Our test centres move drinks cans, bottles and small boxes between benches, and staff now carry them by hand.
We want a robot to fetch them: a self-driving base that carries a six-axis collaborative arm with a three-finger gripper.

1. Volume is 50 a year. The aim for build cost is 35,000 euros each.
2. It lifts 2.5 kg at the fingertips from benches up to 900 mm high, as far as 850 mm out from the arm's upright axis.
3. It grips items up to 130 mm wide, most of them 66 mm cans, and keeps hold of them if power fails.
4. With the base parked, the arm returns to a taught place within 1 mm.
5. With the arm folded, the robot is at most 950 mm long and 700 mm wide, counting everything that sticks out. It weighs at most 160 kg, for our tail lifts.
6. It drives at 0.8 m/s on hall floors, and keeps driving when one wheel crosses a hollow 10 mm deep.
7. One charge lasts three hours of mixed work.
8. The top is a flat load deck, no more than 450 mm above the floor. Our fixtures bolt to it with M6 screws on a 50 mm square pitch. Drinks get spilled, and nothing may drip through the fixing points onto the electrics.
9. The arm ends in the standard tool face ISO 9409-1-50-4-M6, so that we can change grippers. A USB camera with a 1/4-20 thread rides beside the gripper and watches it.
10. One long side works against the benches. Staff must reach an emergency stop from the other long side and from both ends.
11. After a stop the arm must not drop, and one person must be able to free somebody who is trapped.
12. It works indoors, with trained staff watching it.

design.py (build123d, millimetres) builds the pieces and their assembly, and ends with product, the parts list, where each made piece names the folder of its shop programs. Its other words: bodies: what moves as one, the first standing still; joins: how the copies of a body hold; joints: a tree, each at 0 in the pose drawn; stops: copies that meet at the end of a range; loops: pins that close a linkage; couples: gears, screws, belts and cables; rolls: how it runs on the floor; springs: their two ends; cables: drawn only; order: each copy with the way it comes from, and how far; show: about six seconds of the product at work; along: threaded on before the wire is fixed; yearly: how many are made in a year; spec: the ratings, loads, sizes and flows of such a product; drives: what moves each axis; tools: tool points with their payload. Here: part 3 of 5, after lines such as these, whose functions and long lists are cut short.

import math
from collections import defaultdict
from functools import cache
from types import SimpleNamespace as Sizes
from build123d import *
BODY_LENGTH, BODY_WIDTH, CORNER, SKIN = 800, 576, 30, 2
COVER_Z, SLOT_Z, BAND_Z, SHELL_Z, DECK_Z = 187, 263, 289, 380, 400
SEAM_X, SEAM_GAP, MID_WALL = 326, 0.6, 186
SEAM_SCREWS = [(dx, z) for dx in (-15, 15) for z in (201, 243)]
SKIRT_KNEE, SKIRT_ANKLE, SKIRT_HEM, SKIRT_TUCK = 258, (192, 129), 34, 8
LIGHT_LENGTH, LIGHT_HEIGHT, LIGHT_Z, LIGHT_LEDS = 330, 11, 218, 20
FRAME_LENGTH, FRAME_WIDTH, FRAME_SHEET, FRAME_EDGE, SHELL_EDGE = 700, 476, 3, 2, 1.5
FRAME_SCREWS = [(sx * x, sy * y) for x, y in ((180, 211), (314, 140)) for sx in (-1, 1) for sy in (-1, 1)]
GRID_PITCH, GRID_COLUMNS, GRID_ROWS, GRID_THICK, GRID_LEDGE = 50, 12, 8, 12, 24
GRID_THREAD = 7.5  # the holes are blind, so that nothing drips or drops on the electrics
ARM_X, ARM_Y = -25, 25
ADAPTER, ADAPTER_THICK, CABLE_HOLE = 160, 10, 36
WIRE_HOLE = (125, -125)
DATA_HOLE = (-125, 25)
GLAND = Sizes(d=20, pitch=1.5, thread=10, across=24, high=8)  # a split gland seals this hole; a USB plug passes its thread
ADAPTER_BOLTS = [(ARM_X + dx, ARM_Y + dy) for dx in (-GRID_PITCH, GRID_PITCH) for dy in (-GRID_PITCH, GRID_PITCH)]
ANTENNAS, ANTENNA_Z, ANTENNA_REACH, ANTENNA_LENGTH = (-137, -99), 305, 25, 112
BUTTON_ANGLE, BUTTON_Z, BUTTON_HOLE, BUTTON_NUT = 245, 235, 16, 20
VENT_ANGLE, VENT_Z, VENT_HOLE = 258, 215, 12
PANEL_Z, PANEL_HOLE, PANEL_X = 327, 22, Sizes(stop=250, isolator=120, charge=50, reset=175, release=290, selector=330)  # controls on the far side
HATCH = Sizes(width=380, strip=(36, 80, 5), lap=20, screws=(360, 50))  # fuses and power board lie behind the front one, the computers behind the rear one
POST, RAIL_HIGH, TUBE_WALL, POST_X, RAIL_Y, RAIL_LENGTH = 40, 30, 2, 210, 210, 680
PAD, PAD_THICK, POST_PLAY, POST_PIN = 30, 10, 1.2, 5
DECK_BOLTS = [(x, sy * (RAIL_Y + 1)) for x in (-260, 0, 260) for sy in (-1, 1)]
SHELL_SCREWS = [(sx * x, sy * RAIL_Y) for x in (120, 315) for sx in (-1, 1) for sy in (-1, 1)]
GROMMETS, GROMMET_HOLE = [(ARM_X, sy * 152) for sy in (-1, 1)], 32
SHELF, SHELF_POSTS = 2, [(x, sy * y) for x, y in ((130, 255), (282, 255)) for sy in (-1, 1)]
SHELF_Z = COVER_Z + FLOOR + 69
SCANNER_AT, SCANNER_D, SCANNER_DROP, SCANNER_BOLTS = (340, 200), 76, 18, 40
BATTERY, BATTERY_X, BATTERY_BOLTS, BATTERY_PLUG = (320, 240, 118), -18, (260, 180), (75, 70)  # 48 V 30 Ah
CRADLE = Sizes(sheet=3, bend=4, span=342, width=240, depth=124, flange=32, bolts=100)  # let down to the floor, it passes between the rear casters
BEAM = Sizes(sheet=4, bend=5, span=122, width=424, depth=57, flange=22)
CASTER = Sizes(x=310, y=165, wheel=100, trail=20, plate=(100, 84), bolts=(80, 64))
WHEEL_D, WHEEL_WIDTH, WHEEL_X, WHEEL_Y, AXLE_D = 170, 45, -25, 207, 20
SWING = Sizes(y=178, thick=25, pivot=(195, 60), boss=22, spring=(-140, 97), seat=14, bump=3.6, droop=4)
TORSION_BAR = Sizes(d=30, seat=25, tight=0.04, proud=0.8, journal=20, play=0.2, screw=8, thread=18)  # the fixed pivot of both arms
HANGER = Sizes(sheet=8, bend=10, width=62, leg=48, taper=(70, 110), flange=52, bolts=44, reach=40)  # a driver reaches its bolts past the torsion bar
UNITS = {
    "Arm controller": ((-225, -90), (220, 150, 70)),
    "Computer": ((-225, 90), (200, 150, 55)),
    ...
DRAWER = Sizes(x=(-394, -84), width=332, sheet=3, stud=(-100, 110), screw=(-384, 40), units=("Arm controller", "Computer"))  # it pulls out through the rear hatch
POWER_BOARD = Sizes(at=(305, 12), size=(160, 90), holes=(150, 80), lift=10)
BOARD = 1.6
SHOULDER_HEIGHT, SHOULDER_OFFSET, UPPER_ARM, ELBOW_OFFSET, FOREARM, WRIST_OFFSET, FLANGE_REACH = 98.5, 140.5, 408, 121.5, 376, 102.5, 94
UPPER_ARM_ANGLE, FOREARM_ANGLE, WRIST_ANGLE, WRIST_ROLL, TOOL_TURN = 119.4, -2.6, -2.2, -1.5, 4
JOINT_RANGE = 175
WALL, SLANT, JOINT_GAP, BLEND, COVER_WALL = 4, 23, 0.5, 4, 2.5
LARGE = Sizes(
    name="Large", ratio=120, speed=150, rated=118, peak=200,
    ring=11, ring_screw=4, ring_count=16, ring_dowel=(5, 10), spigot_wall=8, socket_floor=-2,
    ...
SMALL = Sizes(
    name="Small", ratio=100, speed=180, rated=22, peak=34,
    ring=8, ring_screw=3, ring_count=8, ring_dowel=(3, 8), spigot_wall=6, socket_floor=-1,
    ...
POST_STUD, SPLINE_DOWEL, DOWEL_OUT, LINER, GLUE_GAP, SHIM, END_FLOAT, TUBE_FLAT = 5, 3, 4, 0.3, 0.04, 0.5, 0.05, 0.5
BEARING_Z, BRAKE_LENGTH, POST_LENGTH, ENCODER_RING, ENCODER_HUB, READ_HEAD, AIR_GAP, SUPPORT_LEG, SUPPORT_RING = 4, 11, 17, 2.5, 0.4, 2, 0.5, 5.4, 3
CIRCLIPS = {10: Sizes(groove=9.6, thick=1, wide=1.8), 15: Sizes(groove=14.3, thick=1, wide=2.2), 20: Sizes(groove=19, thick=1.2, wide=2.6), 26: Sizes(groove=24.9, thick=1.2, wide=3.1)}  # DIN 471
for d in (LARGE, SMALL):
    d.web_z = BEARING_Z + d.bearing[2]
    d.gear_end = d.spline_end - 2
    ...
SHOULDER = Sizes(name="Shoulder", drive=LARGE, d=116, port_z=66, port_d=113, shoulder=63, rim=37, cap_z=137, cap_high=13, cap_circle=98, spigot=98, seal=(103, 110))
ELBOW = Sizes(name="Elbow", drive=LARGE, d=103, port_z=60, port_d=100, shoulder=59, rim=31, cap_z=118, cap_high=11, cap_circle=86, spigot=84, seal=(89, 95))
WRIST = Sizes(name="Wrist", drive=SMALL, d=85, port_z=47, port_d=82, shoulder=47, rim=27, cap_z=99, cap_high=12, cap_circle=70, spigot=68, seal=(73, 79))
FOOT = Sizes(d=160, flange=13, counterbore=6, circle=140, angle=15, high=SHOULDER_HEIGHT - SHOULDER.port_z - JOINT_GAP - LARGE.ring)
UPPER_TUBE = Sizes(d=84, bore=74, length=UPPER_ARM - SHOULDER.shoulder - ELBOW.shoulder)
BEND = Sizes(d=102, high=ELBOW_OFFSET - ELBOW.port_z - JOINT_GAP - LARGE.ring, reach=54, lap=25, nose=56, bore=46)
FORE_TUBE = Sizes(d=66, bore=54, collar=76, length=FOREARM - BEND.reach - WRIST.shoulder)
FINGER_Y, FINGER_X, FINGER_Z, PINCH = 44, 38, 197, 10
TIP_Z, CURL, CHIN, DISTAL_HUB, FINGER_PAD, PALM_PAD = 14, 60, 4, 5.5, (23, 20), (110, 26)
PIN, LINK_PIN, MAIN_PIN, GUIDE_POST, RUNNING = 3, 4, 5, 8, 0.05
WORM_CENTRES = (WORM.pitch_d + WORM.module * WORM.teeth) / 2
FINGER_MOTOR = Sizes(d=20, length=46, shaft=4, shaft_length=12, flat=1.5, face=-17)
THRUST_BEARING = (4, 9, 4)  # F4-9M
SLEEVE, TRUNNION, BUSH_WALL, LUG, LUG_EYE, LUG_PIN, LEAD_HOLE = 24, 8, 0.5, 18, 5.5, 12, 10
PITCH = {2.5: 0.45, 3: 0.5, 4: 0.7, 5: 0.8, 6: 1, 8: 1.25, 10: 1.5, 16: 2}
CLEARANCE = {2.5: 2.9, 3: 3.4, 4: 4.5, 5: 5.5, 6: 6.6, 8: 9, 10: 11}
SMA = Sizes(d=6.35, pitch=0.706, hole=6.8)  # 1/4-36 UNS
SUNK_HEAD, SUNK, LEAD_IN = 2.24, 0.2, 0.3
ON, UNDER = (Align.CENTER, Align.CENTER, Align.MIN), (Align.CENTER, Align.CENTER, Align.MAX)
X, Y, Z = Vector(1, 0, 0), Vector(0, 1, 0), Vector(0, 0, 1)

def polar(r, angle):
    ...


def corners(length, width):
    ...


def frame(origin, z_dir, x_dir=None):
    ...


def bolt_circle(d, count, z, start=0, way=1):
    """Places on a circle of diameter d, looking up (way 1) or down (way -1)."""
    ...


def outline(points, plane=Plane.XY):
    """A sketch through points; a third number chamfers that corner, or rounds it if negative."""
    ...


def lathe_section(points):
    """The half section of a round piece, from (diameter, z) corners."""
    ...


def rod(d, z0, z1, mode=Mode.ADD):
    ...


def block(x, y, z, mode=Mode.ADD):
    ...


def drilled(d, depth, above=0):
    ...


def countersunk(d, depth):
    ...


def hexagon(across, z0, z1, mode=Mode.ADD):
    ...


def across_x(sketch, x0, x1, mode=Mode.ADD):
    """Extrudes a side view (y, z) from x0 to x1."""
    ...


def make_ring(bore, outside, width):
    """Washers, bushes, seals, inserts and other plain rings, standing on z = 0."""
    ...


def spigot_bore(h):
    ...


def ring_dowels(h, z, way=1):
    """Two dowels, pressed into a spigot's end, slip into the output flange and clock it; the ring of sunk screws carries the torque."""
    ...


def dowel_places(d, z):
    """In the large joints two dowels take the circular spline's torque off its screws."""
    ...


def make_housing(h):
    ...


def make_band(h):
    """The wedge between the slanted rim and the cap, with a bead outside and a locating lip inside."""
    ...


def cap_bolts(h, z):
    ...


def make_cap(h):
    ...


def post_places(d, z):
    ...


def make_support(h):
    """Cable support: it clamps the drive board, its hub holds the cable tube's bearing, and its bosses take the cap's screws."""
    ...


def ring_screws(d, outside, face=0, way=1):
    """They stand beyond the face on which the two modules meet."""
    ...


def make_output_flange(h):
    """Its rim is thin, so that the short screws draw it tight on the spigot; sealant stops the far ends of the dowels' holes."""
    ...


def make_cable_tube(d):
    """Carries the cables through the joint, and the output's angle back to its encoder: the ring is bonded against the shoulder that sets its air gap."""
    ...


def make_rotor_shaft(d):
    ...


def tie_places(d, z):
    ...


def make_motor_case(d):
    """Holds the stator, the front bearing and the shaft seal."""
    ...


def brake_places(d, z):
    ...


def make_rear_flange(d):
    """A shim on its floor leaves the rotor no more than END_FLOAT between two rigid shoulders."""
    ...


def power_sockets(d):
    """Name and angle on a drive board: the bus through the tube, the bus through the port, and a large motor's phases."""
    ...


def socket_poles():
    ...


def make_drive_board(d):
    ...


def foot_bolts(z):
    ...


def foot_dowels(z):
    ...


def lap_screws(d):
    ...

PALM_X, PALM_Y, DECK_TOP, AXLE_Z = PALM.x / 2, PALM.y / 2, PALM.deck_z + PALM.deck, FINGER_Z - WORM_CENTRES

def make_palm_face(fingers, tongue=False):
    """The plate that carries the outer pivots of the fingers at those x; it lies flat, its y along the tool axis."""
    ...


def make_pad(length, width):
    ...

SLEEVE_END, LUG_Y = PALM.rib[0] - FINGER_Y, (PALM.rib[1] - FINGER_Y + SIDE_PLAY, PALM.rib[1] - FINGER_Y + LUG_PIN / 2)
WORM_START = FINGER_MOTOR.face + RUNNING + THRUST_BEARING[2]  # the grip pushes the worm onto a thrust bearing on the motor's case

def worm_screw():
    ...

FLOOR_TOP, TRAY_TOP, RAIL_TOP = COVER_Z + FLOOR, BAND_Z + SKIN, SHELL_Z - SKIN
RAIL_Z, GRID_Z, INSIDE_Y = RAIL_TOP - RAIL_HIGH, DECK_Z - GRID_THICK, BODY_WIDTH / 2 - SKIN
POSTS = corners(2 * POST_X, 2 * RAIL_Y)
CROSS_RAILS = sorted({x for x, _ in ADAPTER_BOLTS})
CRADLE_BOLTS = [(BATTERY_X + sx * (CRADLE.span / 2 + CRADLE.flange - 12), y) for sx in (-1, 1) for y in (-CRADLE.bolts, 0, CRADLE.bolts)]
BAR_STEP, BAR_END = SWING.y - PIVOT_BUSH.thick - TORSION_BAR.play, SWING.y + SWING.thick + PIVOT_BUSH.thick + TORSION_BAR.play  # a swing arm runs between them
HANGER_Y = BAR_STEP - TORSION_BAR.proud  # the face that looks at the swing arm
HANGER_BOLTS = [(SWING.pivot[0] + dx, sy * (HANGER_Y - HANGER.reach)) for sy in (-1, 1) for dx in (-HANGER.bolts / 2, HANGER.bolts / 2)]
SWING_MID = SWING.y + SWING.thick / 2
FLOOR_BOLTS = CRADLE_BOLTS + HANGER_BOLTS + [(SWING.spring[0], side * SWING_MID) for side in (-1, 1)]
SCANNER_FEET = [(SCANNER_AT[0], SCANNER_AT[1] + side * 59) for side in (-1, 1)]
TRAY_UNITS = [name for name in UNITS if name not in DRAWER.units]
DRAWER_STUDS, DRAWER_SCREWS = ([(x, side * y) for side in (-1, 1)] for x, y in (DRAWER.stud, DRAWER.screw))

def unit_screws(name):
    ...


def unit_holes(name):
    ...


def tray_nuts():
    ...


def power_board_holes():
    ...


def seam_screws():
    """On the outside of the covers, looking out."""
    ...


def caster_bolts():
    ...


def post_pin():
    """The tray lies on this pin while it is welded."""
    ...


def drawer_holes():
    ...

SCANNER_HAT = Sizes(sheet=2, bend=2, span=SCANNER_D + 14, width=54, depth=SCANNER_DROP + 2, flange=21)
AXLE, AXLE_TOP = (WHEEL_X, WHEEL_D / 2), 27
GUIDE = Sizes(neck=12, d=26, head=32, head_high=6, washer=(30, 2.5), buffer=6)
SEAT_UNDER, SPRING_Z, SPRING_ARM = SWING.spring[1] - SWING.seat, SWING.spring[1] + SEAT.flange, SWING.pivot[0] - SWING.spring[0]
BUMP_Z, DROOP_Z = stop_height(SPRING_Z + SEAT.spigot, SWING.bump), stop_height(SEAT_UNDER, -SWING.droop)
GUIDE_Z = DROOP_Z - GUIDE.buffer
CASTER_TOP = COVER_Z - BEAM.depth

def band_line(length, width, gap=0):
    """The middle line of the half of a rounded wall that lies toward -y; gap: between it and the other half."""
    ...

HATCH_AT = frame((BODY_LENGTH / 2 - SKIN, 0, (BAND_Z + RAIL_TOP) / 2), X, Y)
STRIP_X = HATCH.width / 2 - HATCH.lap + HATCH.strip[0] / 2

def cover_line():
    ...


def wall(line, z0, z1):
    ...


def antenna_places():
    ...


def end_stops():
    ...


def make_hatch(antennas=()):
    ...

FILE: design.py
def make_shell_top():
    with BuildPart() as top:
        with BuildSketch():
            RectangleRounded(BODY_LENGTH, BODY_WIDTH, CORNER)
            RectangleRounded(FRAME_LENGTH - 60, 2 * RAIL_Y - POST - 20, 10, mode=Mode.SUBTRACT)
            with Locations(*[(x, math.copysign(RAIL_Y - 15, y)) for x, y in DECK_BOLTS]):
                RectangleRounded(PAD + 36, 72, 5, mode=Mode.SUBTRACT)
            with Locations(*SHELL_SCREWS):
                Circle(CLEARANCE[5] / 2, mode=Mode.SUBTRACT)
        extrude(amount=SKIN)
        fillet(top.faces().sort_by(Axis.Z)[-1].outer_wire().edges(), SHELL_EDGE)
    return top.part


def skirt_outline(hem=0):
    """x along the base, y the height above the floor; hem: what the flat blank has below the crease."""
    half = [(SKIRT_ANKLE[0], SKIRT_ANKLE[1] - hem)] * (hem > 0) + [SKIRT_ANKLE, (SKIRT_KNEE, COVER_Z), (SEAM_X - SEAM_GAP / 2, COVER_Z), (SEAM_X - SEAM_GAP / 2, SLOT_Z), (MID_WALL / 2, SLOT_Z), (MID_WALL / 2, BAND_Z - 0.3)]
    with BuildSketch() as sheet:
        add(outline(half + [(-x, z) for x, z in reversed(half)]))
        with Locations((0, LIGHT_Z)):
            RectangleRounded(LIGHT_LENGTH, LIGHT_HEIGHT, 1, mode=Mode.SUBTRACT)
        with Locations(*[(side * (SEAM_X + dx), z) for side in (-1, 1) for dx, z in SEAM_SCREWS if dx < 0]):
            Circle(CLEARANCE[5] / 2, mode=Mode.SUBTRACT)
    return sheet.sketch

def make_skirt():
    """Its hem is creased inward."""
    half, crease = SKIRT_ANKLE
    axis = Axis((0, crease, -SKIN), X)
    with BuildPart() as skirt:
        extrude(skirt_outline(), SKIN, dir=Z)
        edge = outline([(-half, 0), (half, 0), (half, SKIN), (-half, SKIN)], Plane.XZ.offset(-crease))
        revolve(edge, axis, SKIRT_TUCK)
        extrude(edge.rotate(axis, SKIRT_TUCK), SKIRT_HEM, dir=(-Y).rotate(Axis.X, SKIRT_TUCK))
    return skirt.part


def corner_place(angle, z):
    x, y = polar(CORNER, angle)
    return frame((x + CORNER - BODY_LENGTH / 2, y + CORNER - BODY_WIDTH / 2, z), (x, y, 0), Z)


def button_place():
    return corner_place(BUTTON_ANGLE, BUTTON_Z)


def make_end_cover(button=False):
    with BuildPart() as cover:
        wall(cover_line(), COVER_Z, SLOT_Z)
        with Locations(*[at for at in seam_screws() if at.position.X < -SEAM_X]):
            drilled(CLEARANCE[5], SKIN)
        if button:
            with Locations(button_place()):
                drilled(BUTTON_HOLE + 0.2, 6, 0.1)
            with Locations(corner_place(VENT_ANGLE, VENT_Z)):
                drilled(VENT_HOLE, 6, 0.1)
    return cover.part


def make_light_bar():
    with BuildPart() as bar:
        Box(LIGHT_LENGTH + 10, LIGHT_HEIGHT + 6, 6, align=ON)
        block((-LIGHT_LENGTH / 2, LIGHT_LENGTH / 2), (-LIGHT_HEIGHT / 2, LIGHT_HEIGHT / 2), (4, 6), Mode.SUBTRACT)
        with Locations((0, 0, 4)):
            with GridLocations(LIGHT_LENGTH / LIGHT_LEDS, 0, LIGHT_LEDS, 1):
                Box(5, 5, 1.6, align=ON)
    return bar.part


def make_light_window():
    with BuildPart() as window:
        with BuildSketch():
            RectangleRounded(LIGHT_LENGTH + 20, LIGHT_HEIGHT + 14, 2)
        extrude(amount=2)
    return window.part


def grid_holes():
    holes = [((i - (GRID_COLUMNS - 1) / 2) * GRID_PITCH, (k - (GRID_ROWS - 1) / 2) * GRID_PITCH) for i in range(GRID_COLUMNS) for k in range(GRID_ROWS)]
    return [p for p in holes if p not in (*ADAPTER_BOLTS, (ARM_X, ARM_Y), DATA_HOLE, WIRE_HOLE)]


GRID_FIELD = (GRID_COLUMNS * GRID_PITCH + 4, GRID_ROWS * GRID_PITCH - 2)


def make_grid_plate():
    ledge = GRID_THICK - FRAME_SHEET
    with BuildPart() as plate:
        Box(GRID_FIELD[0] + 2 * GRID_LEDGE, GRID_FIELD[1] + 2 * GRID_LEDGE, ledge, align=ON)
        Box(*GRID_FIELD, GRID_THICK, align=ON)
        with Locations(*[(*p, GRID_THICK) for p in grid_holes()]):
            drilled(6, GRID_THREAD)
            drilled(6 - PITCH[6], GRID_THREAD + 1.5 * PITCH[6])
        with Locations(*[(*p, GRID_THICK) for p in ADAPTER_BOLTS]):
            drilled(CLEARANCE[8], GRID_THICK)
        with Locations((ARM_X, ARM_Y, GRID_THICK)):
            drilled(CABLE_HOLE, GRID_THICK)
        with Locations((*WIRE_HOLE, GRID_THICK)):
            drilled(CLEARANCE[6], GRID_THICK)  # left plain for the gripper's leads
        with Locations((*DATA_HOLE, GRID_THICK)):
            drilled(GLAND.d, GRID_THICK)  # thread for the gland
        with Locations(*[(*p, ledge) for p in DECK_BOLTS]):
            countersunk(8, ledge)
        with Locations(*[(*p, ledge) for p in FRAME_SCREWS]):
            drilled(4, ledge)
    return plate.part


def make_deck_frame():
    with BuildPart() as top:
        with BuildSketch():
            RectangleRounded(FRAME_LENGTH, FRAME_WIDTH, CORNER)
            Rectangle(GRID_FIELD[0] + 1, GRID_FIELD[1] + 1, mode=Mode.SUBTRACT)
        extrude(amount=FRAME_SHEET)
        fillet(top.faces().sort_by(Axis.Z)[-1].outer_wire().edges(), FRAME_EDGE)
        with Locations(*[(*p, FRAME_SHEET) for p in FRAME_SCREWS]):
            countersunk(4, FRAME_SHEET)
    return top.part


def make_deck_rim():
    with BuildPart() as rim:
        wall(band_line(FRAME_LENGTH, FRAME_WIDTH), SHELL_Z + 0.3, DECK_Z - FRAME_SHEET)
    return rim.part


# ================================================================ base: electrics
def make_unit(name):
    """A cased unit: those on the drawer are tapped underneath, the others stand on a mounting plate."""
    length, width, high = UNITS[name][1]
    with BuildPart() as unit:
        Box(length, width, high, align=ON)
        fillet(unit.edges().filter_by(Axis.Z), 3)
        if name in DRAWER.units:
            with Locations(*[frame((*p, 0), -Z) for p in unit_holes(name)]):
                drilled(3, 8)
        else:
            Box(length - 6, width + 22, 2, align=ON)
            with Locations(*[(*p, 2) for p in unit_holes(name)]):
                drilled(CLEARANCE[4], 2)
        if length > 120:
            with Locations((0, 0, high)):
                with GridLocations(12, 0, int(length / 12) - 2, 1):
                    Box(7, width, 5, align=UNDER, mode=Mode.SUBTRACT)
    return unit.part


def battery_socket():
    return frame((BATTERY_PLUG[0], BATTERY[1] / 2, BATTERY_PLUG[1]), Y, X)


def plug_nose(less=0):
    """One corner is cut off as a key."""
    return extrude(outline([(-18, less - 8), (18, less - 8), (18, 8 - less, 5), (-18, 8 - less)]), 14, dir=-Z, mode=Mode.PRIVATE)


def make_battery_plug():
    """Its nose points to -z; the leads leave toward -x."""
    with BuildPart() as plug:
        block((-24, 24), (-16, 16), (0, 16))
        fillet(plug.edges().filter_by(Axis.Z), 3)
        add(plug_nose())
    return plug.part


def make_battery():
    with BuildPart() as battery:
        Box(*BATTERY, align=ON)
        fillet(battery.edges().filter_by(Axis.Z), 6)
        with Locations(*[frame((*p, 0), -Z) for p in corners(*BATTERY_BOLTS)]):
            drilled(6, 12)
        with Locations(battery_socket()):
            add(plug_nose(0.02), mode=Mode.SUBTRACT)  # its contacts grip the plug
    return battery.part


def make_power_board():
    with BuildPart() as board:
        with BuildSketch():
            RectangleRounded(*POWER_BOARD.size, 3)
            with Locations(*corners(*POWER_BOARD.holes)):
                Circle(1.6, mode=Mode.SUBTRACT)
        extrude(amount=BOARD)
    return board.part


def make_scanner():
    with BuildPart() as scanner:
        revolve(lathe_section([(0, 0), (SCANNER_D, 0, 2), (SCANNER_D, 19, 1), (SCANNER_D - 4, 19), (SCANNER_D - 6, 41, -3), (0, 41)]), Axis.Z)
        with Locations(*[frame((*p, 0), -Z) for p in corners(SCANNER_BOLTS, SCANNER_BOLTS - 4)]):
            drilled(3, 6)
    return scanner.part


def make_grommet(hole, sheet, bore):
    lip = round(1.1 * hole)
    with BuildPart() as grommet:
        revolve(lathe_section([(bore, -1.5, -0.5), (lip, -1.5, -0.5), (lip, 0), (hole, 0), (hole, sheet), (lip, sheet), (lip, sheet + 1.5, -0.5), (bore, sheet + 1.5, -0.5)]), Axis.Z)
    return grommet.part


def make_gland(bore):
    """Its halves close round the cable, and it is screwed into the deck; the deck's top is at z = 0."""
    with BuildPart() as gland:
        rod(GLAND.d, -GLAND.thread, 0)
        hexagon(GLAND.across, 0, GLAND.high)
        rod(bore, -GLAND.thread, GLAND.high, Mode.SUBTRACT)
    return gland.part


def make_antenna():
    """Its bulkhead thread points to -z; the rod stands along x."""
    with BuildPart() as antenna:
        rod(SMA.d, -10, 0)
        rod(11, 0, ANTENNA_REACH)
        with Locations(frame((0, 0, ANTENNA_REACH), X)):
            add(revolve(lathe_section([(0, -7), (13, -7, -3), (13, 44, -20), (7.5, 66, -40), (6, ANTENNA_LENGTH, -2), (0, ANTENNA_LENGTH)]), Axis.Z, mode=Mode.PRIVATE))
    return antenna.part


def make_stop_button():
    with BuildPart() as button:
        revolve(lathe_section([(0, -42), (20, -42), (20, -14), (PANEL_HOLE, -14), (PANEL_HOLE, 0), (29, 0), (29, 5, 1), (18, 5), (18, 10), (38, 10), (38, 19, -7), (0, 21)]), Axis.Z)
    return button.part


def make_panel_button():
    with BuildPart() as button:
        revolve(lathe_section([(0, -42), (20, -42), (20, -14), (PANEL_HOLE, -14), (PANEL_HOLE, 0), (29, 0), (29, 10, 1), (22, 10), (22, 7), (0, 7)]), Axis.Z)
    return button.part


def make_arm_socket():
    """Bulkhead socket in the adapter plate, with the arm's keyed angle plug on it; the wires leave toward x."""
    with BuildPart() as socket:
        revolve(lathe_section([(0, -24), (18, -24), (18, -14), (PANEL_HOLE, -14), (PANEL_HOLE, 0), (27, 0), (27, 3), (24, 3), (24, 14, 2), (0, 14)]), Axis.Z)
        block((0, 14), (-6, 6), (4, 12))
    return socket.part


def make_isolator():
    with BuildPart() as switch:
        revolve(lathe_section([(0, -42), (20, -42), (20, -14), (PANEL_HOLE, -14), (PANEL_HOLE, 0), (36, 0), (36, 8, 2), (0, 8)]), Axis.Z)
        block((-16, 16), (-3, 3), (8, 20))
    return switch.part


def make_axis_selector():
    """With its key in it."""
    with BuildPart() as switch:
        add(make_panel_button())
        across_x(outline([(-4, 7), (4, 7), (4, 13), (9, 13, -3), (9, 28, -5), (-9, 28, -5), (-9, 13, -3), (-4, 13)], Plane.YZ), -1, 1)
    return switch.part


def make_charge_socket():
    with BuildPart() as socket:
        revolve(lathe_section([(0, -24), (18, -24), (18, -14), (PANEL_HOLE, -14), (PANEL_HOLE, 0), (30, 0), (30, 3), (24, 3), (24, 12, 1), (0, 12)]), Axis.Z)
    return socket.part


def make_power_button():
    with BuildPart() as button:
        revolve(lathe_section([(0, -24), (14, -24), (14, -12), (BUTTON_HOLE, -12), (BUTTON_HOLE, 0), (19, 0), (19, 6, 1), (13, 6), (13, 11, 1), (0, 11)]), Axis.Z)
    return button.part


def make_data_plug():
    with BuildPart() as plug:
        revolve(lathe_section([(0, -42), (7, -42), (9, -32), (16, -28, -3), (16, 0, 1), (9, 0), (9, 2), (14, 2), (14, 24, -3), (8, 28), (5, 38), (0, 38)]), Axis.Z)
        for z in (30, 33, 36):  # the ribs of its strain relief
            add(Pos(0, 0, z) * make_ring(4, 10, 1), mode=Mode.SUBTRACT)
        block((-10, 10), (-5, 5), (-42, 38), Mode.INTERSECT)
    return plug.part


# ================================================================ the sizes and hands in which those pieces are made
def make_shoulder_housing():
    return make_housing(SHOULDER)


def make_shoulder_band():
    return make_band(SHOULDER)


def make_shoulder_cap():
    return make_cap(SHOULDER)


def make_shoulder_support():
    return make_support(SHOULDER)


def make_shoulder_flange():
    return make_output_flange(SHOULDER)


def make_elbow_housing():
    return make_housing(ELBOW)


def make_elbow_band():
    return make_band(ELBOW)


def make_elbow_cap():
    return make_cap(ELBOW)


def make_elbow_support():
    return make_support(ELBOW)


def make_elbow_flange():
    return make_output_flange(ELBOW)


def make_wrist_housing():
    return make_housing(WRIST)


def make_wrist_band():
    return make_band(WRIST)


def make_wrist_cap():
    return make_cap(WRIST)


def make_wrist_support():
    return make_support(WRIST)


def make_wrist_flange():
    return make_output_flange(WRIST)


def make_large_cable_tube():
    return make_cable_tube(LARGE)


def make_large_rotor_shaft():
    return make_rotor_shaft(LARGE)


def make_large_motor_case():
    return make_motor_case(LARGE)


def make_large_rear_flange():
    return make_rear_flange(LARGE)


def make_large_drive_board():
    return make_drive_board(LARGE)


def make_small_cable_tube():
    return make_cable_tube(SMALL)


def make_small_rotor_shaft():
    return make_rotor_shaft(SMALL)


def make_small_motor_case():
    return make_motor_case(SMALL)


def make_small_rear_flange():
    return make_rear_flange(SMALL)


def make_small_drive_board():
    return make_drive_board(SMALL)


def make_front_hatch():
    return make_hatch()


def make_rear_hatch():
    return make_hatch(ANTENNAS)


def make_pair_face():
    return make_palm_face((-FINGER_X, FINGER_X), tongue=True)


def make_thumb_face():
    return make_palm_face((0,))


def make_finger_pad():
    return make_pad(*FINGER_PAD)


def make_palm_pad():
    return make_pad(*PALM_PAD)


def make_front_cover():
    return make_end_cover()


def make_rear_cover():
    return make_end_cover(button=True)


# ================================================================ where each copy stands, and how it gets there
PLACES, BODIES, JOINS, ORDER = defaultdict(list), defaultdict(list), [], []
JOINTS, LOOPS, COUPLES, DRIVES, STOPS, SPRINGS, CABLES, WHEELS = [], [], [], [], [], [], [], []
STANDARD = {}
HOME = Location()


def xyz(v):
    return [round(c, 4) + 0.0 for c in v]


def point(at, *p):
    return (at * Pos(*p)).position


def way(at, v=Z):
    return point(at, *v) - at.position


def put(piece, body, places):
    names = []
    for place in places if isinstance(places, list) else [places]:
        PLACES[piece].append(place)
        names.append(f"{piece}-{len(PLACES[piece])}")
    BODIES[body] += names
    return names


def copies(piece, shape):
    return [place * shape for place in PLACES[piece]]


def join(first, others, how):
    JOINS.extend([name, other, how] for name in first for other in others)


def hinge(name, on, moves, at, axis, **more):
    JOINTS.append({"name": name, "type": "hinge", "on": on, "moves": moves, "at": xyz(at), "axis": xyz(axis), **more})


class Bench:
    """The steps that build one group."""

    def __init__(self, name):
        self.name, self.steps = name, []

    def step(self, names, come_from=None, travel=60, **more):
        self.steps.append({"put": names, **({"from": xyz(come_from), "travel": travel} if come_from else {}), **more})
        return names

    def fit(self, piece, body, places, come_from=None, travel=60, **more):
        return self.step(put(piece, body, places), come_from, travel, **more)

    def screw(self, kind, d, length, body, places, sunk=0, travel=None):
        """Drives a standard screw at each place, down that place's z."""
        piece = f"{kind} screw M{d}x{length}"
        STANDARD[piece] = {"Cap": "ISO4762", "Button": "ISO7380", "Sunk": "ISO10642", "Set": "ISO4026"}[kind] + f" M{d}x{length}"
        by_way = defaultdict(list)
        for at in places:
            by_way[tuple(xyz(way(at)))].append(at * Pos(0, 0, -SUNK if kind == "Sunk" else -sunk))
        return [name for direction, ats in by_way.items() for name in self.fit(piece, body, ats, Vector(direction), travel or length + 12)]

    def dowel(self, d, length, body, at, pressed_in):
        """Presses a dowel that starts at the place and runs along its z."""
        STANDARD[f"Dowel {d}x{length}"] = f"ISO2338 {d}x{length}"
        join(pin := self.fit(f"Dowel {d}x{length}", body, at, way(at), length + 30), pressed_in, "press")
        return pin

    def weld_nuts(self, d, places, sheet):
        """Projection-welded on sheet that is too thin for a thread of its own; each stands along its place's z."""
        join(self.fit(f"Weld nut M{d}", "chassis", places, way(places[0]), 20), sheet, "weld")

    def add(self, group, come_from=None, travel=150, **more):
        ORDER.append({"group": group.name, "steps": group.steps})
        self.step(["@" + group.name], come_from, travel, **more)


def cable(d, finish, through):
    CABLES.append({"d": d, "finish": finish, "through": [[body, xyz(p), xyz(Vector(v).normalized())] for body, p, v in through]})


def along(body, at, points):
    """Points and headings given in a place's own coordinates."""
    return [(body, point(at, *p), way(at, v)) for p, v in points]


def backward(through):
    return [(body, p, -v) for body, p, v in reversed(through)]


def draped(points, start=None, end=None):
    """Headings for a cable that hangs through (body, point) stations."""
    p = [Vector(q) for _, q in points]
    steps = [(b - a).normalized() for a, b in zip(p, p[1:])]
    heads = [start or steps[0], *[a + b for a, b in zip(steps, steps[1:])], end or steps[-1]]
    return [(body, q, v) for (body, _), q, v in zip(points, p, heads)]


def routed(body, points, radius):
    """A cable laid in straight runs, with a bend of that radius at each corner."""
    p = [Vector(q) for q in points]
    steps = [(b - a).normalized() for a, b in zip(p, p[1:])]
    bends = []
    for corner, a, b in zip(p[1:], steps, steps[1:]):
        reach = radius * math.tan(math.radians(a.get_angle(b)) / 2)
        bends += [(body, corner - a * reach, a), (body, corner + b * reach, b)]
    return [(body, p[0], steps[0]), *bends, (body, p[-1], steps[-1])]


# ---------------------------------------------------------------- base
def weld_chassis():
    bench = Bench("chassis")
    floor = bench.fit("Floor plate", "chassis", HOME)
    bench.weld_nuts(8, over(FLOOR_BOLTS, FLOOR_TOP), floor)
    for side, end in ((-1, "rear"), (1, "front")):
        at, beam = Pos(side * CASTER.x, 0, COVER_Z), Bench(f"{end} beam")
        join(sheet := beam.fit("Caster beam", "chassis", at), floor, "weld")
        beam.weld_nuts(8, [at * p for p in over(caster_bolts(), BEAM.sheet - BEAM.depth)], sheet)
        bench.add(beam, -Z, 80)
    posts = bench.fit("Post", "chassis", over(POSTS, COVER_Z), Z, 100)
    for post, at in zip(posts, over(POSTS, COVER_Z)):
        bench.dowel(POST_PIN, POST + 10, "chassis", at * post_pin() * Pos(0, 0, -POST - 5), [post])
    tray = Bench("tray")
    sheet = tray.fit("Electronics tray", "chassis", Pos(0, 0, BAND_Z))
    tray.weld_nuts(4, under(tray_nuts(), BAND_Z), sheet)
    tray.weld_nuts(3, under(power_board_holes(), BAND_Z), sheet)
    bench.add(tray, Z, 100)
    join(posts, floor + sheet, "weld")
    rails = bench.fit("Long rail", "chassis", [Pos(0, side * RAIL_Y, RAIL_Z + RAIL_HIGH / 2) for side in (-1, 1)], Z)
    for k, rail in enumerate(rails):
        join([rail], posts[k::2], "weld")
    cross = bench.fit("Cross rail", "chassis", [Pos(x, 0, RAIL_Z + RAIL_HIGH / 2) * Rot(0, 0, 90) for x in CROSS_RAILS], Z)
    join(cross, rails, "weld")
    pads = bench.fit("Deck pad", "chassis", [Pos(*p, RAIL_TOP) for p in DECK_BOLTS] + [Pos(*p, RAIL_TOP) * Rot(0, 0, 90) for p in ADAPTER_BOLTS], Z)
    for pad, rail in zip(pads, [rails[y > 0] for _, y in DECK_BOLTS] + [cross[CROSS_RAILS.index(x)] for x, _ in ADAPTER_BOLTS]):
        join([pad], [rail], "weld")
    for side, rail in zip((-1, 1), rails):
        join(bench.fit("Rivet nut M5", "chassis", over([p for p in SHELL_SCREWS if p[1] * side > 0], RAIL_TOP), Z, 20), [rail], "crimp")
    return bench, floor


def under(points, z):
    return [frame((*p, z), -Z) for p in points]


def over(points, z):
    return [Pos(*p, z) for p in points]


def fit_drive_wheels(base):
    (px, pz), (ax, az), (sx, sz) = SWING.pivot, AXLE, SWING.spring
    bench, sides = Bench("running gear"), ((-1, "right"), (1, "left"))
    bar = bench.fit("Torsion bar", "chassis", frame((px, 0, pz), Y, Z))
    for side, _ in sides:  # both flanges lie on one flat plate while the hangers are pressed on
        join(bench.fit("Hanger", "chassis", Pos(px, side * HANGER_Y, COVER_Z) * Rot(0, 0, 90 + 90 * side), Y * side), bar, "press")
    for side, hand in sides:
        swing, wheel_body, out = f"{hand} swing arm", f"{hand} wheel", Y * side
        on_pivot = lambda y, toward: frame((px, side * y, pz), toward)
        bushed = Bench(swing)
        arm = bushed.fit("Swing arm", swing, frame((0, side * SWING_MID, 0), -Y, X))
        for y, inward in ((SWING.y, out), (SWING.y + SWING.thick, -out)):  # pressed in on one mandrel, so that their bores are sized last and in line
            join(bushed.fit("Pivot bush", swing, on_pivot(y, inward), -inward), arm, "press")
        bench.add(bushed, out, 60)
        bench.fit("Stop washer", "chassis", on_pivot(BAR_END, out), out)
        bench.screw("Cap", TORSION_BAR.screw, 16, "chassis", [on_pivot(BAR_END + GUIDE.washer[1], out)])
        hub = frame((ax, side * (SWING.y + SWING.thick), az), out, Z)
        stator, rim, tyre = put("Hub stator", swing, hub), put("Hub wheel", wheel_body, hub), put("Tyre", wheel_body, hub)
        bench.step(stator + rim + tyre, out, 80)
        bench.fit("Axle nut", swing, frame((ax, side * SWING.y, az), -out), -out)
        bench.screw("Set", 8, 16, swing, [Pos(ax, side * SWING_MID, az + AXLE_D / 2 - 1.5 + 16)])
        on_guide = lambda z: Pos(sx, side * SWING_MID, z)
        join(seat := bench.fit("Spring seat", swing, on_guide(sz), Z), arm, "glue")
        spring = bench.fit("Wheel spring", "chassis", on_guide(SPRING_Z), Z, 100)
        strut = Bench(f"{hand} spring guide")
        guide = strut.fit("Spring guide", "chassis", on_guide(0))
        join(upper := strut.fit("Buffer", "chassis", on_guide(BUMP_Z), -Z, 90), guide, "glue")
        bench.add(strut, Z, 150)
        STOPS.append({"joint": f"{hand} suspension", "at": -SWING.bump, "between": seat + upper})
        SPRINGS.append({"copy": spring[0], "from": ["chassis", [sx, side * SWING_MID, COVER_Z]], "to": [swing, [sx, side * SWING_MID, SPRING_Z]]})
        DRIVES.append({"joint": wheel_body, "by": stator + rim, "rated": 9, "peak": 24, "speed": 680, "brake": True})
        WHEELS.append([wheel_body, tyre[0]])
    base.add(bench, -Z, 200)
    base.screw("Cap", 8, 20, "chassis", under(HANGER_BOLTS, COVER_Z - HANGER.sheet), travel=150)
    for k, (side, hand) in enumerate(sides, 1):
        swing, at, stop = f"{hand} swing arm", (sx, side * SWING_MID), Bench(f"{hand} droop stop")
        washer = stop.fit("Stop washer", "chassis", Pos(*at, GUIDE_Z - GUIDE.washer[1]))
        join(lower := stop.fit("Buffer", "chassis", Pos(*at, GUIDE_Z), Z, 20), washer, "glue")
        base.add(stop, -Z, 30)
        base.screw("Cap", 8, 150, "chassis", under([at], GUIDE_Z - GUIDE.washer[1]))
        # A wheel drops below the casters only over a hollow in the floor.
        hinge(f"{hand} suspension", "chassis", swing, (px, side * SWING_MID, pz), -Y, range=[-SWING.bump, SWING.droop])
        hinge(f"{hand} wheel", swing, f"{hand} wheel", (ax, side * WHEEL_Y, az), Y)
        STOPS.append({"joint": f"{hand} suspension", "at": SWING.droop, "between": [f"Swing arm-{k}", *lower]})


def fit_caster(base, x, y, name):
    at = Pos(x, y, 0)
    wheels = frame((x - CASTER.trail, y, CASTER.wheel / 2), Y)
    parts = put("Caster plate", "chassis", at) + put("Caster fork", f"{name} fork", at) + put("Caster wheels", f"{name} caster", wheels)
    base.step(parts, -Z, 140)
    base.screw("Cap", 8, 16, "chassis", under([(x + dx, y + dy) for dx, dy in corners(*CASTER.bolts)], CASTER_TOP - 4))
    hinge(f"{name} swivel", "chassis", f"{name} fork", (x, y, CASTER_TOP - 12), Z)
    hinge(f"{name} caster", f"{name} fork", f"{name} caster", wheels.position, Y)
    WHEELS.append([f"{name} caster", parts[2]])


def fit_scanner(base, turn, name):
    at, bench = Rot(0, 0, turn), Bench(f"{name} scanner")
    bench.fit("Scanner bracket", "chassis", at * Pos(*SCANNER_AT, SHELF_Z) * Rot(0, 0, 90))
    bench.fit("Scanner", "chassis", foot := at * Pos(*SCANNER_AT, SHELF_Z - SCANNER_DROP) * Rot(0, 0, 90), Z)
    bench.screw("Cap", 3, 6, "chassis", [foot * p for p in under(corners(SCANNER_BOLTS, SCANNER_BOLTS - 4), -SCANNER_HAT.sheet)])
    shelf = Bench(f"{name} shelf")
    shelf.weld_nuts(4, [at * p for p in over(SCANNER_FEET, SHELF_Z + SHELF)], shelf.fit("Scanner shelf", "chassis", at * Pos(0, 0, SHELF_Z)))
    bench.add(shelf, Z, 60)
    bench.screw("Cap", 4, 8, "chassis", [at * p for p in under(SCANNER_FEET, SHELF_Z - SCANNER_HAT.sheet)])
    bench.fit("Shelf pillar", "chassis", [at * p for p in over(SHELF_POSTS, FLOOR_TOP)], -Z, 90)
    bench.screw("Button", 5, 10, "chassis", [at * p for p in over(SHELF_POSTS, SHELF_Z + SHELF)])
    base.add(bench, way(at, X), 330)
    base.screw("Cap", 5, 16, "chassis", [at * p for p in under(SHELF_POSTS, COVER_Z)])


def board_terminals():
    """The power board's terminal blocks: name of the circuit, and place on the board."""
    return {"battery": (-45, 30), "contactor": (0, 30), "12 V": (50, 30), "arm": (-45, -33), "wheels": (0, -33), "24 V": (50, -33), "release": (28, -33), "release return": (-23, -33)}


def fit_electrics(base):
    for name in TRAY_UNITS:
        base.fit(name, "chassis", Pos(*UNITS[name][0], TRAY_TOP), Z, 120)
    base.screw("Cap", 4, 8, "chassis", over([p for name in TRAY_UNITS for p in unit_screws(name)], TRAY_TOP + 2))
    base.fit("Drawer stud", "chassis", over(DRAWER_STUDS, TRAY_TOP), Z, 20)
    drawer = Bench("drawer")
    drawer.fit("Drawer", "chassis", Pos(0, 0, TRAY_TOP))
    for name in DRAWER.units:
        drawer.fit(name, "chassis", Pos(*UNITS[name][0], TRAY_TOP + DRAWER.sheet), Z, 30)
    drawer.screw("Sunk", 3, 10, "chassis", [Pos(0, 0, TRAY_TOP) * at for at in drawer_holes()])
    base.add(drawer, -X, 330)
    base.screw("Cap", 4, 8, "chassis", over(DRAWER_SCREWS, TRAY_TOP + DRAWER.sheet))
    base.fit("Board pillar", "chassis", over(power_board_holes(), TRAY_TOP), Z)
    base.fit("Power board", "chassis", Pos(*POWER_BOARD.at, TRAY_TOP + POWER_BOARD.lift), Z, 110)
    base.screw("Cap", 3, 6, "chassis", over(power_board_holes(), TRAY_TOP + POWER_BOARD.lift + BOARD))


def fit_panel_part(bench, piece, nut, at, wall=SKIN):
    bench.fit(piece, "chassis", at, way(at), 70)
    bench.fit(nut, "chassis", at * Pos(0, 0, -wall) * Rot(180, 0, 0), -way(at), 50)


def fit_covers(base):
    shell = Bench("shell")
    top = shell.fit("Shell top", "chassis", Pos(0, 0, RAIL_TOP))
    near, far = shell.fit("Near band", "chassis", HOME, -Z), shell.fit("Far band", "chassis", Rot(0, 0, 180), -Z)
    join(near + far, top, "weld")
    hatches = {"Front hatch": HATCH_AT, "Rear hatch": Rot(0, 0, 180) * HATCH_AT}
    for at in [at * Rot(0, 0, turn) * Pos(STRIP_X, 0, -HATCH.strip[2]) for at in hatches.values() for turn in (0, 180)]:
        join(shell.fit("Hatch strip", "chassis", at, -way(at), 20), far if at.position.Y > 0 else near, "weld")
    for piece, x in (("Stop button", PANEL_X.stop), ("Isolator", PANEL_X.isolator), ("Charge socket", PANEL_X.charge), ("Reset button", PANEL_X.reset), ("Release button", PANEL_X.release),
                     ("Axis selector", PANEL_X.selector)):
        fit_panel_part(shell, piece, "Panel nut", frame((x, BODY_WIDTH / 2, PANEL_Z), Y, Z))
    for at in end_stops():
        fit_panel_part(shell, "Stop button", "Panel nut", at)
    base.add(shell, Z, 130)
    base.screw("Button", 5, 10, "chassis", over(SHELL_SCREWS, SHELL_Z))
    for piece, at in hatches.items():
        hatch = Bench(piece.lower())
        hatch.fit(piece, "chassis", at)
        for spot in antenna_places() if piece == "Rear hatch" else ():
            fit_panel_part(hatch, "Antenna", "Antenna nut", spot)
        base.add(hatch, way(at), 60)
        base.screw("Button", 5, 8, "chassis", [at * p for p in over(corners(*HATCH.screws), SKIN)])
    for side, name in ((-1, "near"), (1, "far")):
        at, skirt = frame((0, side * INSIDE_Y, 0), Y * side, -X * side), Bench(f"{name} skirt")
        sheet = skirt.fit("Skirt", "chassis", at)
        join(window := skirt.fit("Light window", "chassis", at * Pos(0, LIGHT_Z, -2), -Y * side), sheet, "glue")
        join(skirt.fit("Light bar", "chassis", at * Pos(0, LIGHT_Z, -8), -Y * side), window, "glue")
        base.add(skirt, Y * side, 80)
    rear = Bench("rear cover")
    rear.fit("Rear cover", "chassis", HOME)
    fit_panel_part(rear, "Power button", "Button nut", button_place(), CORNER - math.sqrt((CORNER - SKIN) ** 2 - (BUTTON_NUT / 2) ** 2))
    base.add(rear, -X, 120)
    base.fit("Front cover", "chassis", Rot(0, 0, 180), X, 120)
    base.screw("Button", 5, 8, "chassis", seam_screws())
    plate = base.fit("Grid plate", "chassis", Pos(0, 0, GRID_Z), Z)
    base.fit("Data gland", "chassis", Pos(*DATA_HOLE, DECK_Z), Z, 30)
    join(base.fit("Wire sleeve", "chassis", Pos(*WIRE_HOLE, GRID_Z), Z, 30), plate, "press")
    base.screw("Sunk", 8, 18, "chassis", over(DECK_BOLTS, DECK_Z - FRAME_SHEET))
    deck = Bench("deck frame")
    plate = deck.fit("Deck frame", "chassis", Pos(0, 0, DECK_Z - FRAME_SHEET))
    for turn in (0, 180):
        join(deck.fit("Deck rim", "chassis", Rot(0, 0, turn), -Z), plate, "weld")
    base.add(deck, Z, 60)
    base.screw("Sunk", 4, 10, "chassis", over(FRAME_SCREWS, DECK_Z))


BATTERY_AT = Pos(BATTERY_X, 0, COVER_Z - CRADLE.depth + CRADLE.sheet)


def build_base(base):
    chassis, floor = weld_chassis()
    base.add(chassis)
    join(base.fit("Floor grommet", "chassis", over(GROMMETS, COVER_Z), -Z), floor, "snap")
    join(base.fit("Tray grommet", "chassis", over(GROMMETS, BAND_Z), Z), ["Electronics tray-1"], "snap")
    fit_drive_wheels(base)
    for sx, end in ((-1, "rear"), (1, "front")):
        for sy, hand in ((-1, "right"), (1, "left")):
            fit_caster(base, sx * CASTER.x, sy * CASTER.y, f"{end} {hand}")
    pack = Bench("battery")
    pack.fit("Battery cradle", "chassis", Pos(BATTERY_X, 0, COVER_Z))
    battery = pack.fit("Battery", "chassis", BATTERY_AT, Z, 150)
    pack.screw("Button", 6, 12, "chassis", [BATTERY_AT * at for at in under(corners(*BATTERY_BOLTS), -CRADLE.sheet)])
    base.add(pack, path=[[0, 0, CRADLE.depth + 4 - COVER_Z], [-BODY_LENGTH, 0, 0]])  # along the floor from the rear, then up
    base.screw("Cap", 8, 16, "chassis", under(CRADLE_BOLTS, COVER_Z - CRADLE.sheet))
    join(base.fit("Battery plug", "chassis", BATTERY_AT * battery_socket(), Y, 20), battery, "press")
    fit_scanner(base, 0, "front")
    fit_scanner(base, 180, "rear")
    fit_electrics(base)
    fit_covers(base)


# ---------------------------------------------------------------- arm
def pitched(angle):
    c, s = polar(1, angle)
    return Vector(c, 0, s)


MOUNT = Pos(ARM_X, ARM_Y, DECK_Z + ADAPTER_THICK)
UPPER, FORE, WRIST_WAY = pitched(UPPER_ARM_ANGLE), pitched(FOREARM_ANGLE), pitched(WRIST_ANGLE)
TOOL_UP = pitched(WRIST_ANGLE + 90).rotate(Axis((0, 0, 0), WRIST_WAY), WRIST_ROLL)
CENTRE_1 = MOUNT.position + Z * SHOULDER_HEIGHT
CENTRE_2 = CENTRE_1 - Y * SHOULDER_OFFSET
CENTRE_3 = CENTRE_2 + UPPER * UPPER_ARM
CENTRE_4 = CENTRE_3 + Y * ELBOW_OFFSET + FORE * FOREARM
CENTRE_5 = CENTRE_4 - Y * WRIST_OFFSET
CENTRE_6 = CENTRE_5 + WRIST_WAY * WRIST_OFFSET
HAND = frame(CENTRE_6, -TOOL_UP, WRIST_WAY) * Rot(0, 0, TOOL_TURN)
UPPER_AT = frame(CENTRE_2 + UPPER * SHOULDER.shoulder, UPPER, Y)
BEND_AT = frame(CENTRE_3 + Y * (ELBOW_OFFSET - BEND.high), Y, FORE)
FORE_AT = frame(CENTRE_4 - FORE * (FOREARM - BEND.reach), FORE, Y)

def module(name, h, centre, axis, port, clock, housed, driven, pose):
    """housed carries the housing and driven the output; pose is the axis's angle from the middle of its range."""
    origin = centre - axis * h.port_z
    return Sizes(name=name, h=h, at=frame(origin, axis, port), out=frame(origin, axis, clock), housed=housed, driven=driven, pose=pose)


MODULES = [
    module("base", SHOULDER, CENTRE_1, Z, -Y, X, "shoulder", "chassis", 0),
    module("shoulder", SHOULDER, CENTRE_2, -Y, UPPER, Z, "upper arm", "shoulder", UPPER_ARM_ANGLE - 90),
    module("elbow", ELBOW, CENTRE_3, -Y, -UPPER, FORE, "upper arm", "forearm", FOREARM_ANGLE - UPPER_ARM_ANGLE),
    module("wrist 1", WRIST, CENTRE_4, Y, -FORE, WRIST_WAY, "forearm", "first wrist link", FOREARM_ANGLE - WRIST_ANGLE),
    module("wrist 2", WRIST, CENTRE_5, -WRIST_WAY, Y, TOOL_UP, "first wrist link", "second wrist link", -WRIST_ROLL),
    module("wrist 3", WRIST, CENTRE_6, TOOL_UP, -WRIST_WAY, way(HAND, X), "second wrist link", "hand", -TOOL_TURN),
]
FLANGE_D = {"Shoulder": SHOULDER.port_d + 1, "Elbow": BEND.d, "Wrist": WRIST.port_d + 1}


def board_parts(d):
    """Sockets and read heads on a drive board: name, and place in the board's coordinates."""
    top, low = Pos(0, 0, BOARD), Rot(180, 0, 0)
    return [
        *[(piece, Rot(0, 0, angle) * Pos(d.socket_r, 0)) for piece, angle in power_sockets(d)],
        *[("Lead socket", Rot(0, 0, d.lead_angle) * Pos(d.stator / 2 - 2.5, 0) * low)] * (d is SMALL), ("Lead socket", Rot(0, 0, d.brake_angle) * Pos(d.brake / 2 + 5.5, 0) * low),
        ("Read head", Rot(0, 0, 135) * Pos(d.encoder / 2 - 3, 0) * top), ("Read head", Rot(0, 0, 325) * Pos(d.encoder / 2 - 3, 0) * low)]


def build_motor(m, rotor):
    d, at, fixed, size = m.h.drive, m.at, m.housed, m.h.drive.name
    up, lift = way(at), lambda z: at * Pos(0, 0, z)
    spindle = Bench(f"{m.name} rotor")
    shaft = spindle.fit(f"{size} rotor shaft", rotor, at)
    join(magnets := spindle.fit(f"{size} rotor", rotor, lift(d.stator_z + 1), up), shaft, "glue")
    for z, come_from in ((d.front_ball, -up), (d.rear_ball, up)):
        inner = put(f"{size} ball bearing inner", rotor, lift(z))
        spindle.step(inner + put(f"{size} ball bearing outer", fixed, lift(z)), come_from)
        join(inner, shaft, "press")
    bench = Bench(f"{m.name} motor")
    case = bench.fit(f"{size} motor case", fixed, at)
    join(bench.fit(f"{size} shaft seal", fixed, lift(d.front_ball - 3.5), -up), case, "press")
    join(stator := bench.fit(f"{size} stator", fixed, lift(d.stator_z), up), case, "glue")
    bench.add(spindle, up, 90)
    bench.fit(f"{size} bearing shim", fixed, lift(d.rear_ball + d.ball[2] + END_FLOAT), up)
    bench.fit(f"{size} rear flange", fixed, at, up)
    generator = bench.fit(f"{size} wave generator", rotor, lift(d.gear_z), -up)
    join(bench.fit(f"Circlip {d.gear_seat}", rotor, lift(d.gear_z - CIRCLIPS[d.gear_seat].thick), -up, 20), shaft, "snap")
    return bench, shaft, generator, stator + magnets


def build_module(m):
    h, d, at, fixed, rotor = m.h, m.h.drive, m.at, m.housed, f"{m.name} rotor"
    size, up, lift = d.name, way(at), lambda z: at * Pos(0, 0, z)
    here = lambda places: [at * p for p in places]
    bench = Bench(f"{m.name} joint")
    housing = bench.fit(f"{h.name} housing", fixed, at)
    flexspline = put(f"{size} flexspline", m.driven, m.out)
    unit = Bench(f"{m.name} reducer")
    unit.step(put(f"{size} roller bearing outer", fixed, at) + put(f"{size} roller bearing inner", m.driven, m.out) + flexspline)
    join(unit.fit(f"{size} nose seal", m.driven, lift(d.web_z + d.boss_thick - d.nose_seal[2]), up), flexspline, "press")
    bench.add(unit, -up, 60)
    bench.screw("Cap", d.screw, d.outer_length, fixed, here(bolt_circle(d.outer_circle, d.count, BEARING_Z + d.screw + 0.4, way=-1)))
    join(bench.fit(f"{h.name} seal", fixed, lift(0.3), -up), housing, "press")
    for at_dowel in here(dowel_places(d, d.web_end - 8)):
        bench.dowel(SPLINE_DOWEL, 16, fixed, at_dowel, housing)
    bench.fit(f"{size} circular spline", fixed, at, up, 140)
    output = Bench(f"{m.name} output")
    flange = output.fit(f"{h.name} flange", m.driven, m.out)
    join(tube := output.fit(f"{size} cable tube", m.driven, m.out, up), flange, "glue")
    join(output.fit(f"{size} tube liner", m.driven, m.out * Pos(0, 0, d.socket_floor), up, 130), tube, "glue")
    bench.add(output, -up, 140)
    bench.screw("Cap", d.out_screw, d.out_length, m.driven, [m.out * p for p in bolt_circle(d.out_circle, d.count, d.socket_floor, way=-1)])
    motor, shaft, generator, by = build_motor(m, rotor)
    bench.add(motor, up, 120)
    bench.screw("Cap", d.screw, d.tie_length, fixed, here(tie_places(d, d.brake_z)))
    hub = put(f"{size} brake hub", rotor, lift(d.brake_z + 1))
    bench.step(put(f"{size} brake", fixed, at) + hub, up)
    join(hub, shaft, "glue")  # retaining compound; the flat carries the torque
    bench.screw("Cap", d.brake_screw, 12, fixed, here(brake_places(d, d.brake_z + BRAKE_LENGTH - 4)))
    join(bench.fit(f"{size} motor encoder ring", rotor, lift(d.motor_ring), up), shaft, "glue")
    bench.fit("Joint pillar", fixed, here(post_places(d, d.brake_z)), up)
    card, sockets = Bench(f"{m.name} board"), []
    board = card.fit(f"{size} drive board", fixed, lift(d.board_z))
    for piece, place in board_parts(d):
        spot = lift(d.board_z) * place
        if piece == "Power socket":
            join(socket := card.fit(piece, fixed, spot, -up, 20), board, "solder")
            sockets.append((socket, spot))
        else:
            join(card.fit(piece, fixed, spot, way(spot), 20), board, "solder")
    bench.add(card, up, 60)
    join(bench.fit(f"{size} joint encoder ring", m.driven, m.out * Pos(0, 0, d.joint_ring), up), tube, "glue")  # retaining compound; the zero is taught once it has set
    spider = Bench(f"{m.name} support")
    support = spider.fit(f"{h.name} support", fixed, lift(d.board_z + BOARD))
    join(spider.fit("Insert M3", fixed, here(cap_bolts(h, h.cap_z)), up, 20), support, "press")  # knurled, and melted in with a hot tip
    bench.add(spider, up, 60)
    bench.screw("Cap", 3, 16, fixed, here(post_places(d, d.board_z + BOARD + SUPPORT_LEG + SUPPORT_RING)))
    outer = put(f"{size} tube bearing outer", fixed, lift(d.tail_z))
    bench.step(put(f"{size} tube bearing inner", m.driven, lift(d.tail_z)) + outer, up)
    join(outer, support, "glue")  # it sets where the tube runs true
    join(bench.fit(f"Circlip {d.tail_ball[0]}", m.driven, m.out * Pos(0, 0, d.tail_clip), up, 20), tube, "snap")
    for socket, spot in sockets:
        join(bench.fit("Power plug", fixed, [spot * Pos(*p) for p in socket_poles()], up, 20), socket, "press")
    # The first two axes carry their housings round with them; the others stand on the link before.
    sign, on, moves = (1, m.driven, fixed) if h is SHOULDER else (-1, fixed, m.driven)
    hinge(m.name, on, moves, lift(BEARING_Z + d.bearing[2] / 2).position, up, range=[round(end - m.pose, 1) for end in (-JOINT_RANGE, JOINT_RANGE)])
    hinge(rotor, fixed, rotor, lift(d.stator_z).position, up)
    COUPLES.append({"follows": rotor, "drive": m.name, "ratio": sign * d.ratio, "between": generator + flexspline, "unit": True})
    DRIVES.append({"joint": m.name, "by": by, "rated": d.rated, "peak": d.peak, "speed": d.speed, "brake": True})
    return bench, housing


def pin_ring(bench, h, at, outside, face, way, body):
    """The ring of sunk screws that draws a flange or tube tight on the spigot inside it."""
    length = max(n for n in (8, 10, 12, 16) if n + SUNK < (outside - spigot_bore(h)) / 2 + 1)
    bench.screw("Sunk", h.drive.ring_screw, length, body, [at * p for p in ring_screws(h.drive, outside, face, way)])


def press_dowels(bench, m, into):
    """Into the spigot that this joint's output flange takes."""
    d = m.h.drive
    for at in ring_dowels(m.h, d.socket_floor - 0.2 + DOWEL_OUT - d.ring_dowel[1]):
        bench.dowel(*d.ring_dowel, m.driven, m.out * at, into)


def pin_flange(bench, m):
    pin_ring(bench, m.h, m.out, FLANGE_D[m.h.name], -JOINT_GAP - m.h.drive.ring, 1, m.driven)


def close_module(bench, m):
    h, up = m.h, way(m.at)
    bench.fit(f"{h.name} band", m.housed, m.at, up, 70)
    bench.fit(f"{h.name} cap", m.housed, m.at * Pos(0, 0, h.cap_z), up, 40)
    bench.screw("Button", 3, 10 if h.cap_high < 13 else 12, m.housed, [m.at * p for p in cap_bolts(h, h.cap_z + h.cap_high - 5)])


def build_arm(robot):
    base, shoulder, elbow, *wrists = MODULES
    adapter = Bench("adapter")
    plate = adapter.fit("Adapter plate", "chassis", MOUNT * Pos(0, 0, -ADAPTER_THICK))
    fit_panel_part(adapter, "Arm socket", "Panel nut", MOUNT, ADAPTER_THICK)
    robot.add(adapter, Z, 60)
    robot.screw("Sunk", 8, 30, "chassis", over(ADAPTER_BOLTS, MOUNT.position.Z))
    for at in foot_dowels(-ADAPTER_THICK):
        robot.dowel(6, 20, "chassis", MOUNT * at, plate)
    press_dowels(robot, base, robot.fit("Foot", "chassis", MOUNT, Z))
    robot.screw("Cap", 8, 16, "chassis", [MOUNT * p for p in foot_bolts(FOOT.flange - FOOT.counterbore)])
    (column, housing), (upper, _) = build_module(base), build_module(shoulder)
    press_dowels(column, shoulder, housing)
    upper.fit("Upper tube", "upper arm", UPPER_AT, UPPER)
    pin_ring(upper, SHOULDER, UPPER_AT, SHOULDER.port_d, 0, 1, "upper arm")
    column.add(upper, -Y, 60)
    pin_flange(column, shoulder)
    robot.add(column, Z, 60)
    pin_flange(robot, base)
    robot.add(build_module(elbow)[0], UPPER, 60)
    pin_ring(robot, ELBOW, UPPER_AT, ELBOW.port_d, UPPER_TUBE.length, -1, "upper arm")
    forearm = Bench("forearm")
    join(bend := forearm.fit("Elbow bend", "forearm", BEND_AT), forearm.fit("Forearm tube", "forearm", FORE_AT, FORE), "glue")
    forearm.screw("Sunk", 5, 10, "forearm", [FORE_AT * at for at in lap_screws(FORE_TUBE.d)])
    press_dowels(forearm, elbow, bend)
    robot.add(forearm, Y, 60)
    pin_flange(robot, elbow)
    robot.add(build_module(wrists[0])[0], FORE, 60)
    pin_ring(robot, WRIST, FORE_AT, FORE_TUBE.collar, FORE_TUBE.length, -1, "forearm")
    for before, m in zip(wrists, wrists[1:]):
        joint, housing = build_module(m)
        press_dowels(joint, before, housing)
        robot.add(joint, -way(before.at), 60)
        pin_flange(robot, before)
    for m in MODULES:
        close_module(robot, m)


# ---------------------------------------------------------------- hand
FINGERS = {
    "thumb": HAND * Pos(0, -FINGER_Y, FINGER_Z) * Rot(0, 0, 180),
    **{f"{name} finger": HAND * Pos(side * FINGER_X, FINGER_Y, AXLE_Z) * Rot(0, -side * PINCH, 0) * Pos(0, 0, WORM_CENTRES) for side, name in ((-1, "left"), (1, "right"))}}
FINGER_OPEN, FINGER_WRAPPED = -28.8, 46  # at the crank: 155 between the pads, and wrapped round a bar of 50; in a pinch the pads meet at 26
ARM_STILL = {m.name: 0 for m in MODULES}
CAN_FOLD = 7.6  # the shoe in its slot, with the finger wrapped round a can that lies on the palm


def lying(a, b):
    """A link's place in a finger, from its two pivots (y, z)."""
    return frame((0, *a), (0, b[0] - a[0], b[1] - a[1]), X)


def build_knuckle(name, at, body):
    bench, out = Bench(f"{name} knuckle"), way(at, Y)
    axle = at * frame((0, 0, -WORM_CENTRES), Y, Z) * Rot(0, 0, WORM_PHASE)
    knuckle = bench.fit("Knuckle", body, at)
    drive = Bench(f"{name} drive")
    motor, shaft = put("Finger motor", body, axle * Pos(0, 0, FINGER_MOTOR.face)), put("Finger motor shaft", f"{name} worm", axle * Pos(0, 0, FINGER_MOTOR.face))
    drive.step(motor + shaft)
    drive.fit("Thrust bearing", f"{name} worm", axle * Pos(0, 0, WORM_START - THRUST_BEARING[2]), out)
    worm = drive.fit("Worm", f"{name} worm", axle, out)
    drive.screw("Set", 3, 3, f"{name} worm", [axle * worm_screw()])
    bench.add(drive, -out, 70)
    join(motor, knuckle, "glue")
    hinge(f"{name} worm", body, f"{name} worm", axle.position, out)
    for x in {"thumb": (-LUG, LUG), "left finger": (LUG,), "right finger": (-LUG,)}[name]:
        start = LUG_Y[1] - LUG_PIN if name == "thumb" else LUG_Y[0]
        bench.dowel(MAIN_PIN, LUG_PIN, body, at * frame((x, start, -WORM_CENTRES), Y), knuckle)
    return bench, knuckle, worm, motor + shaft
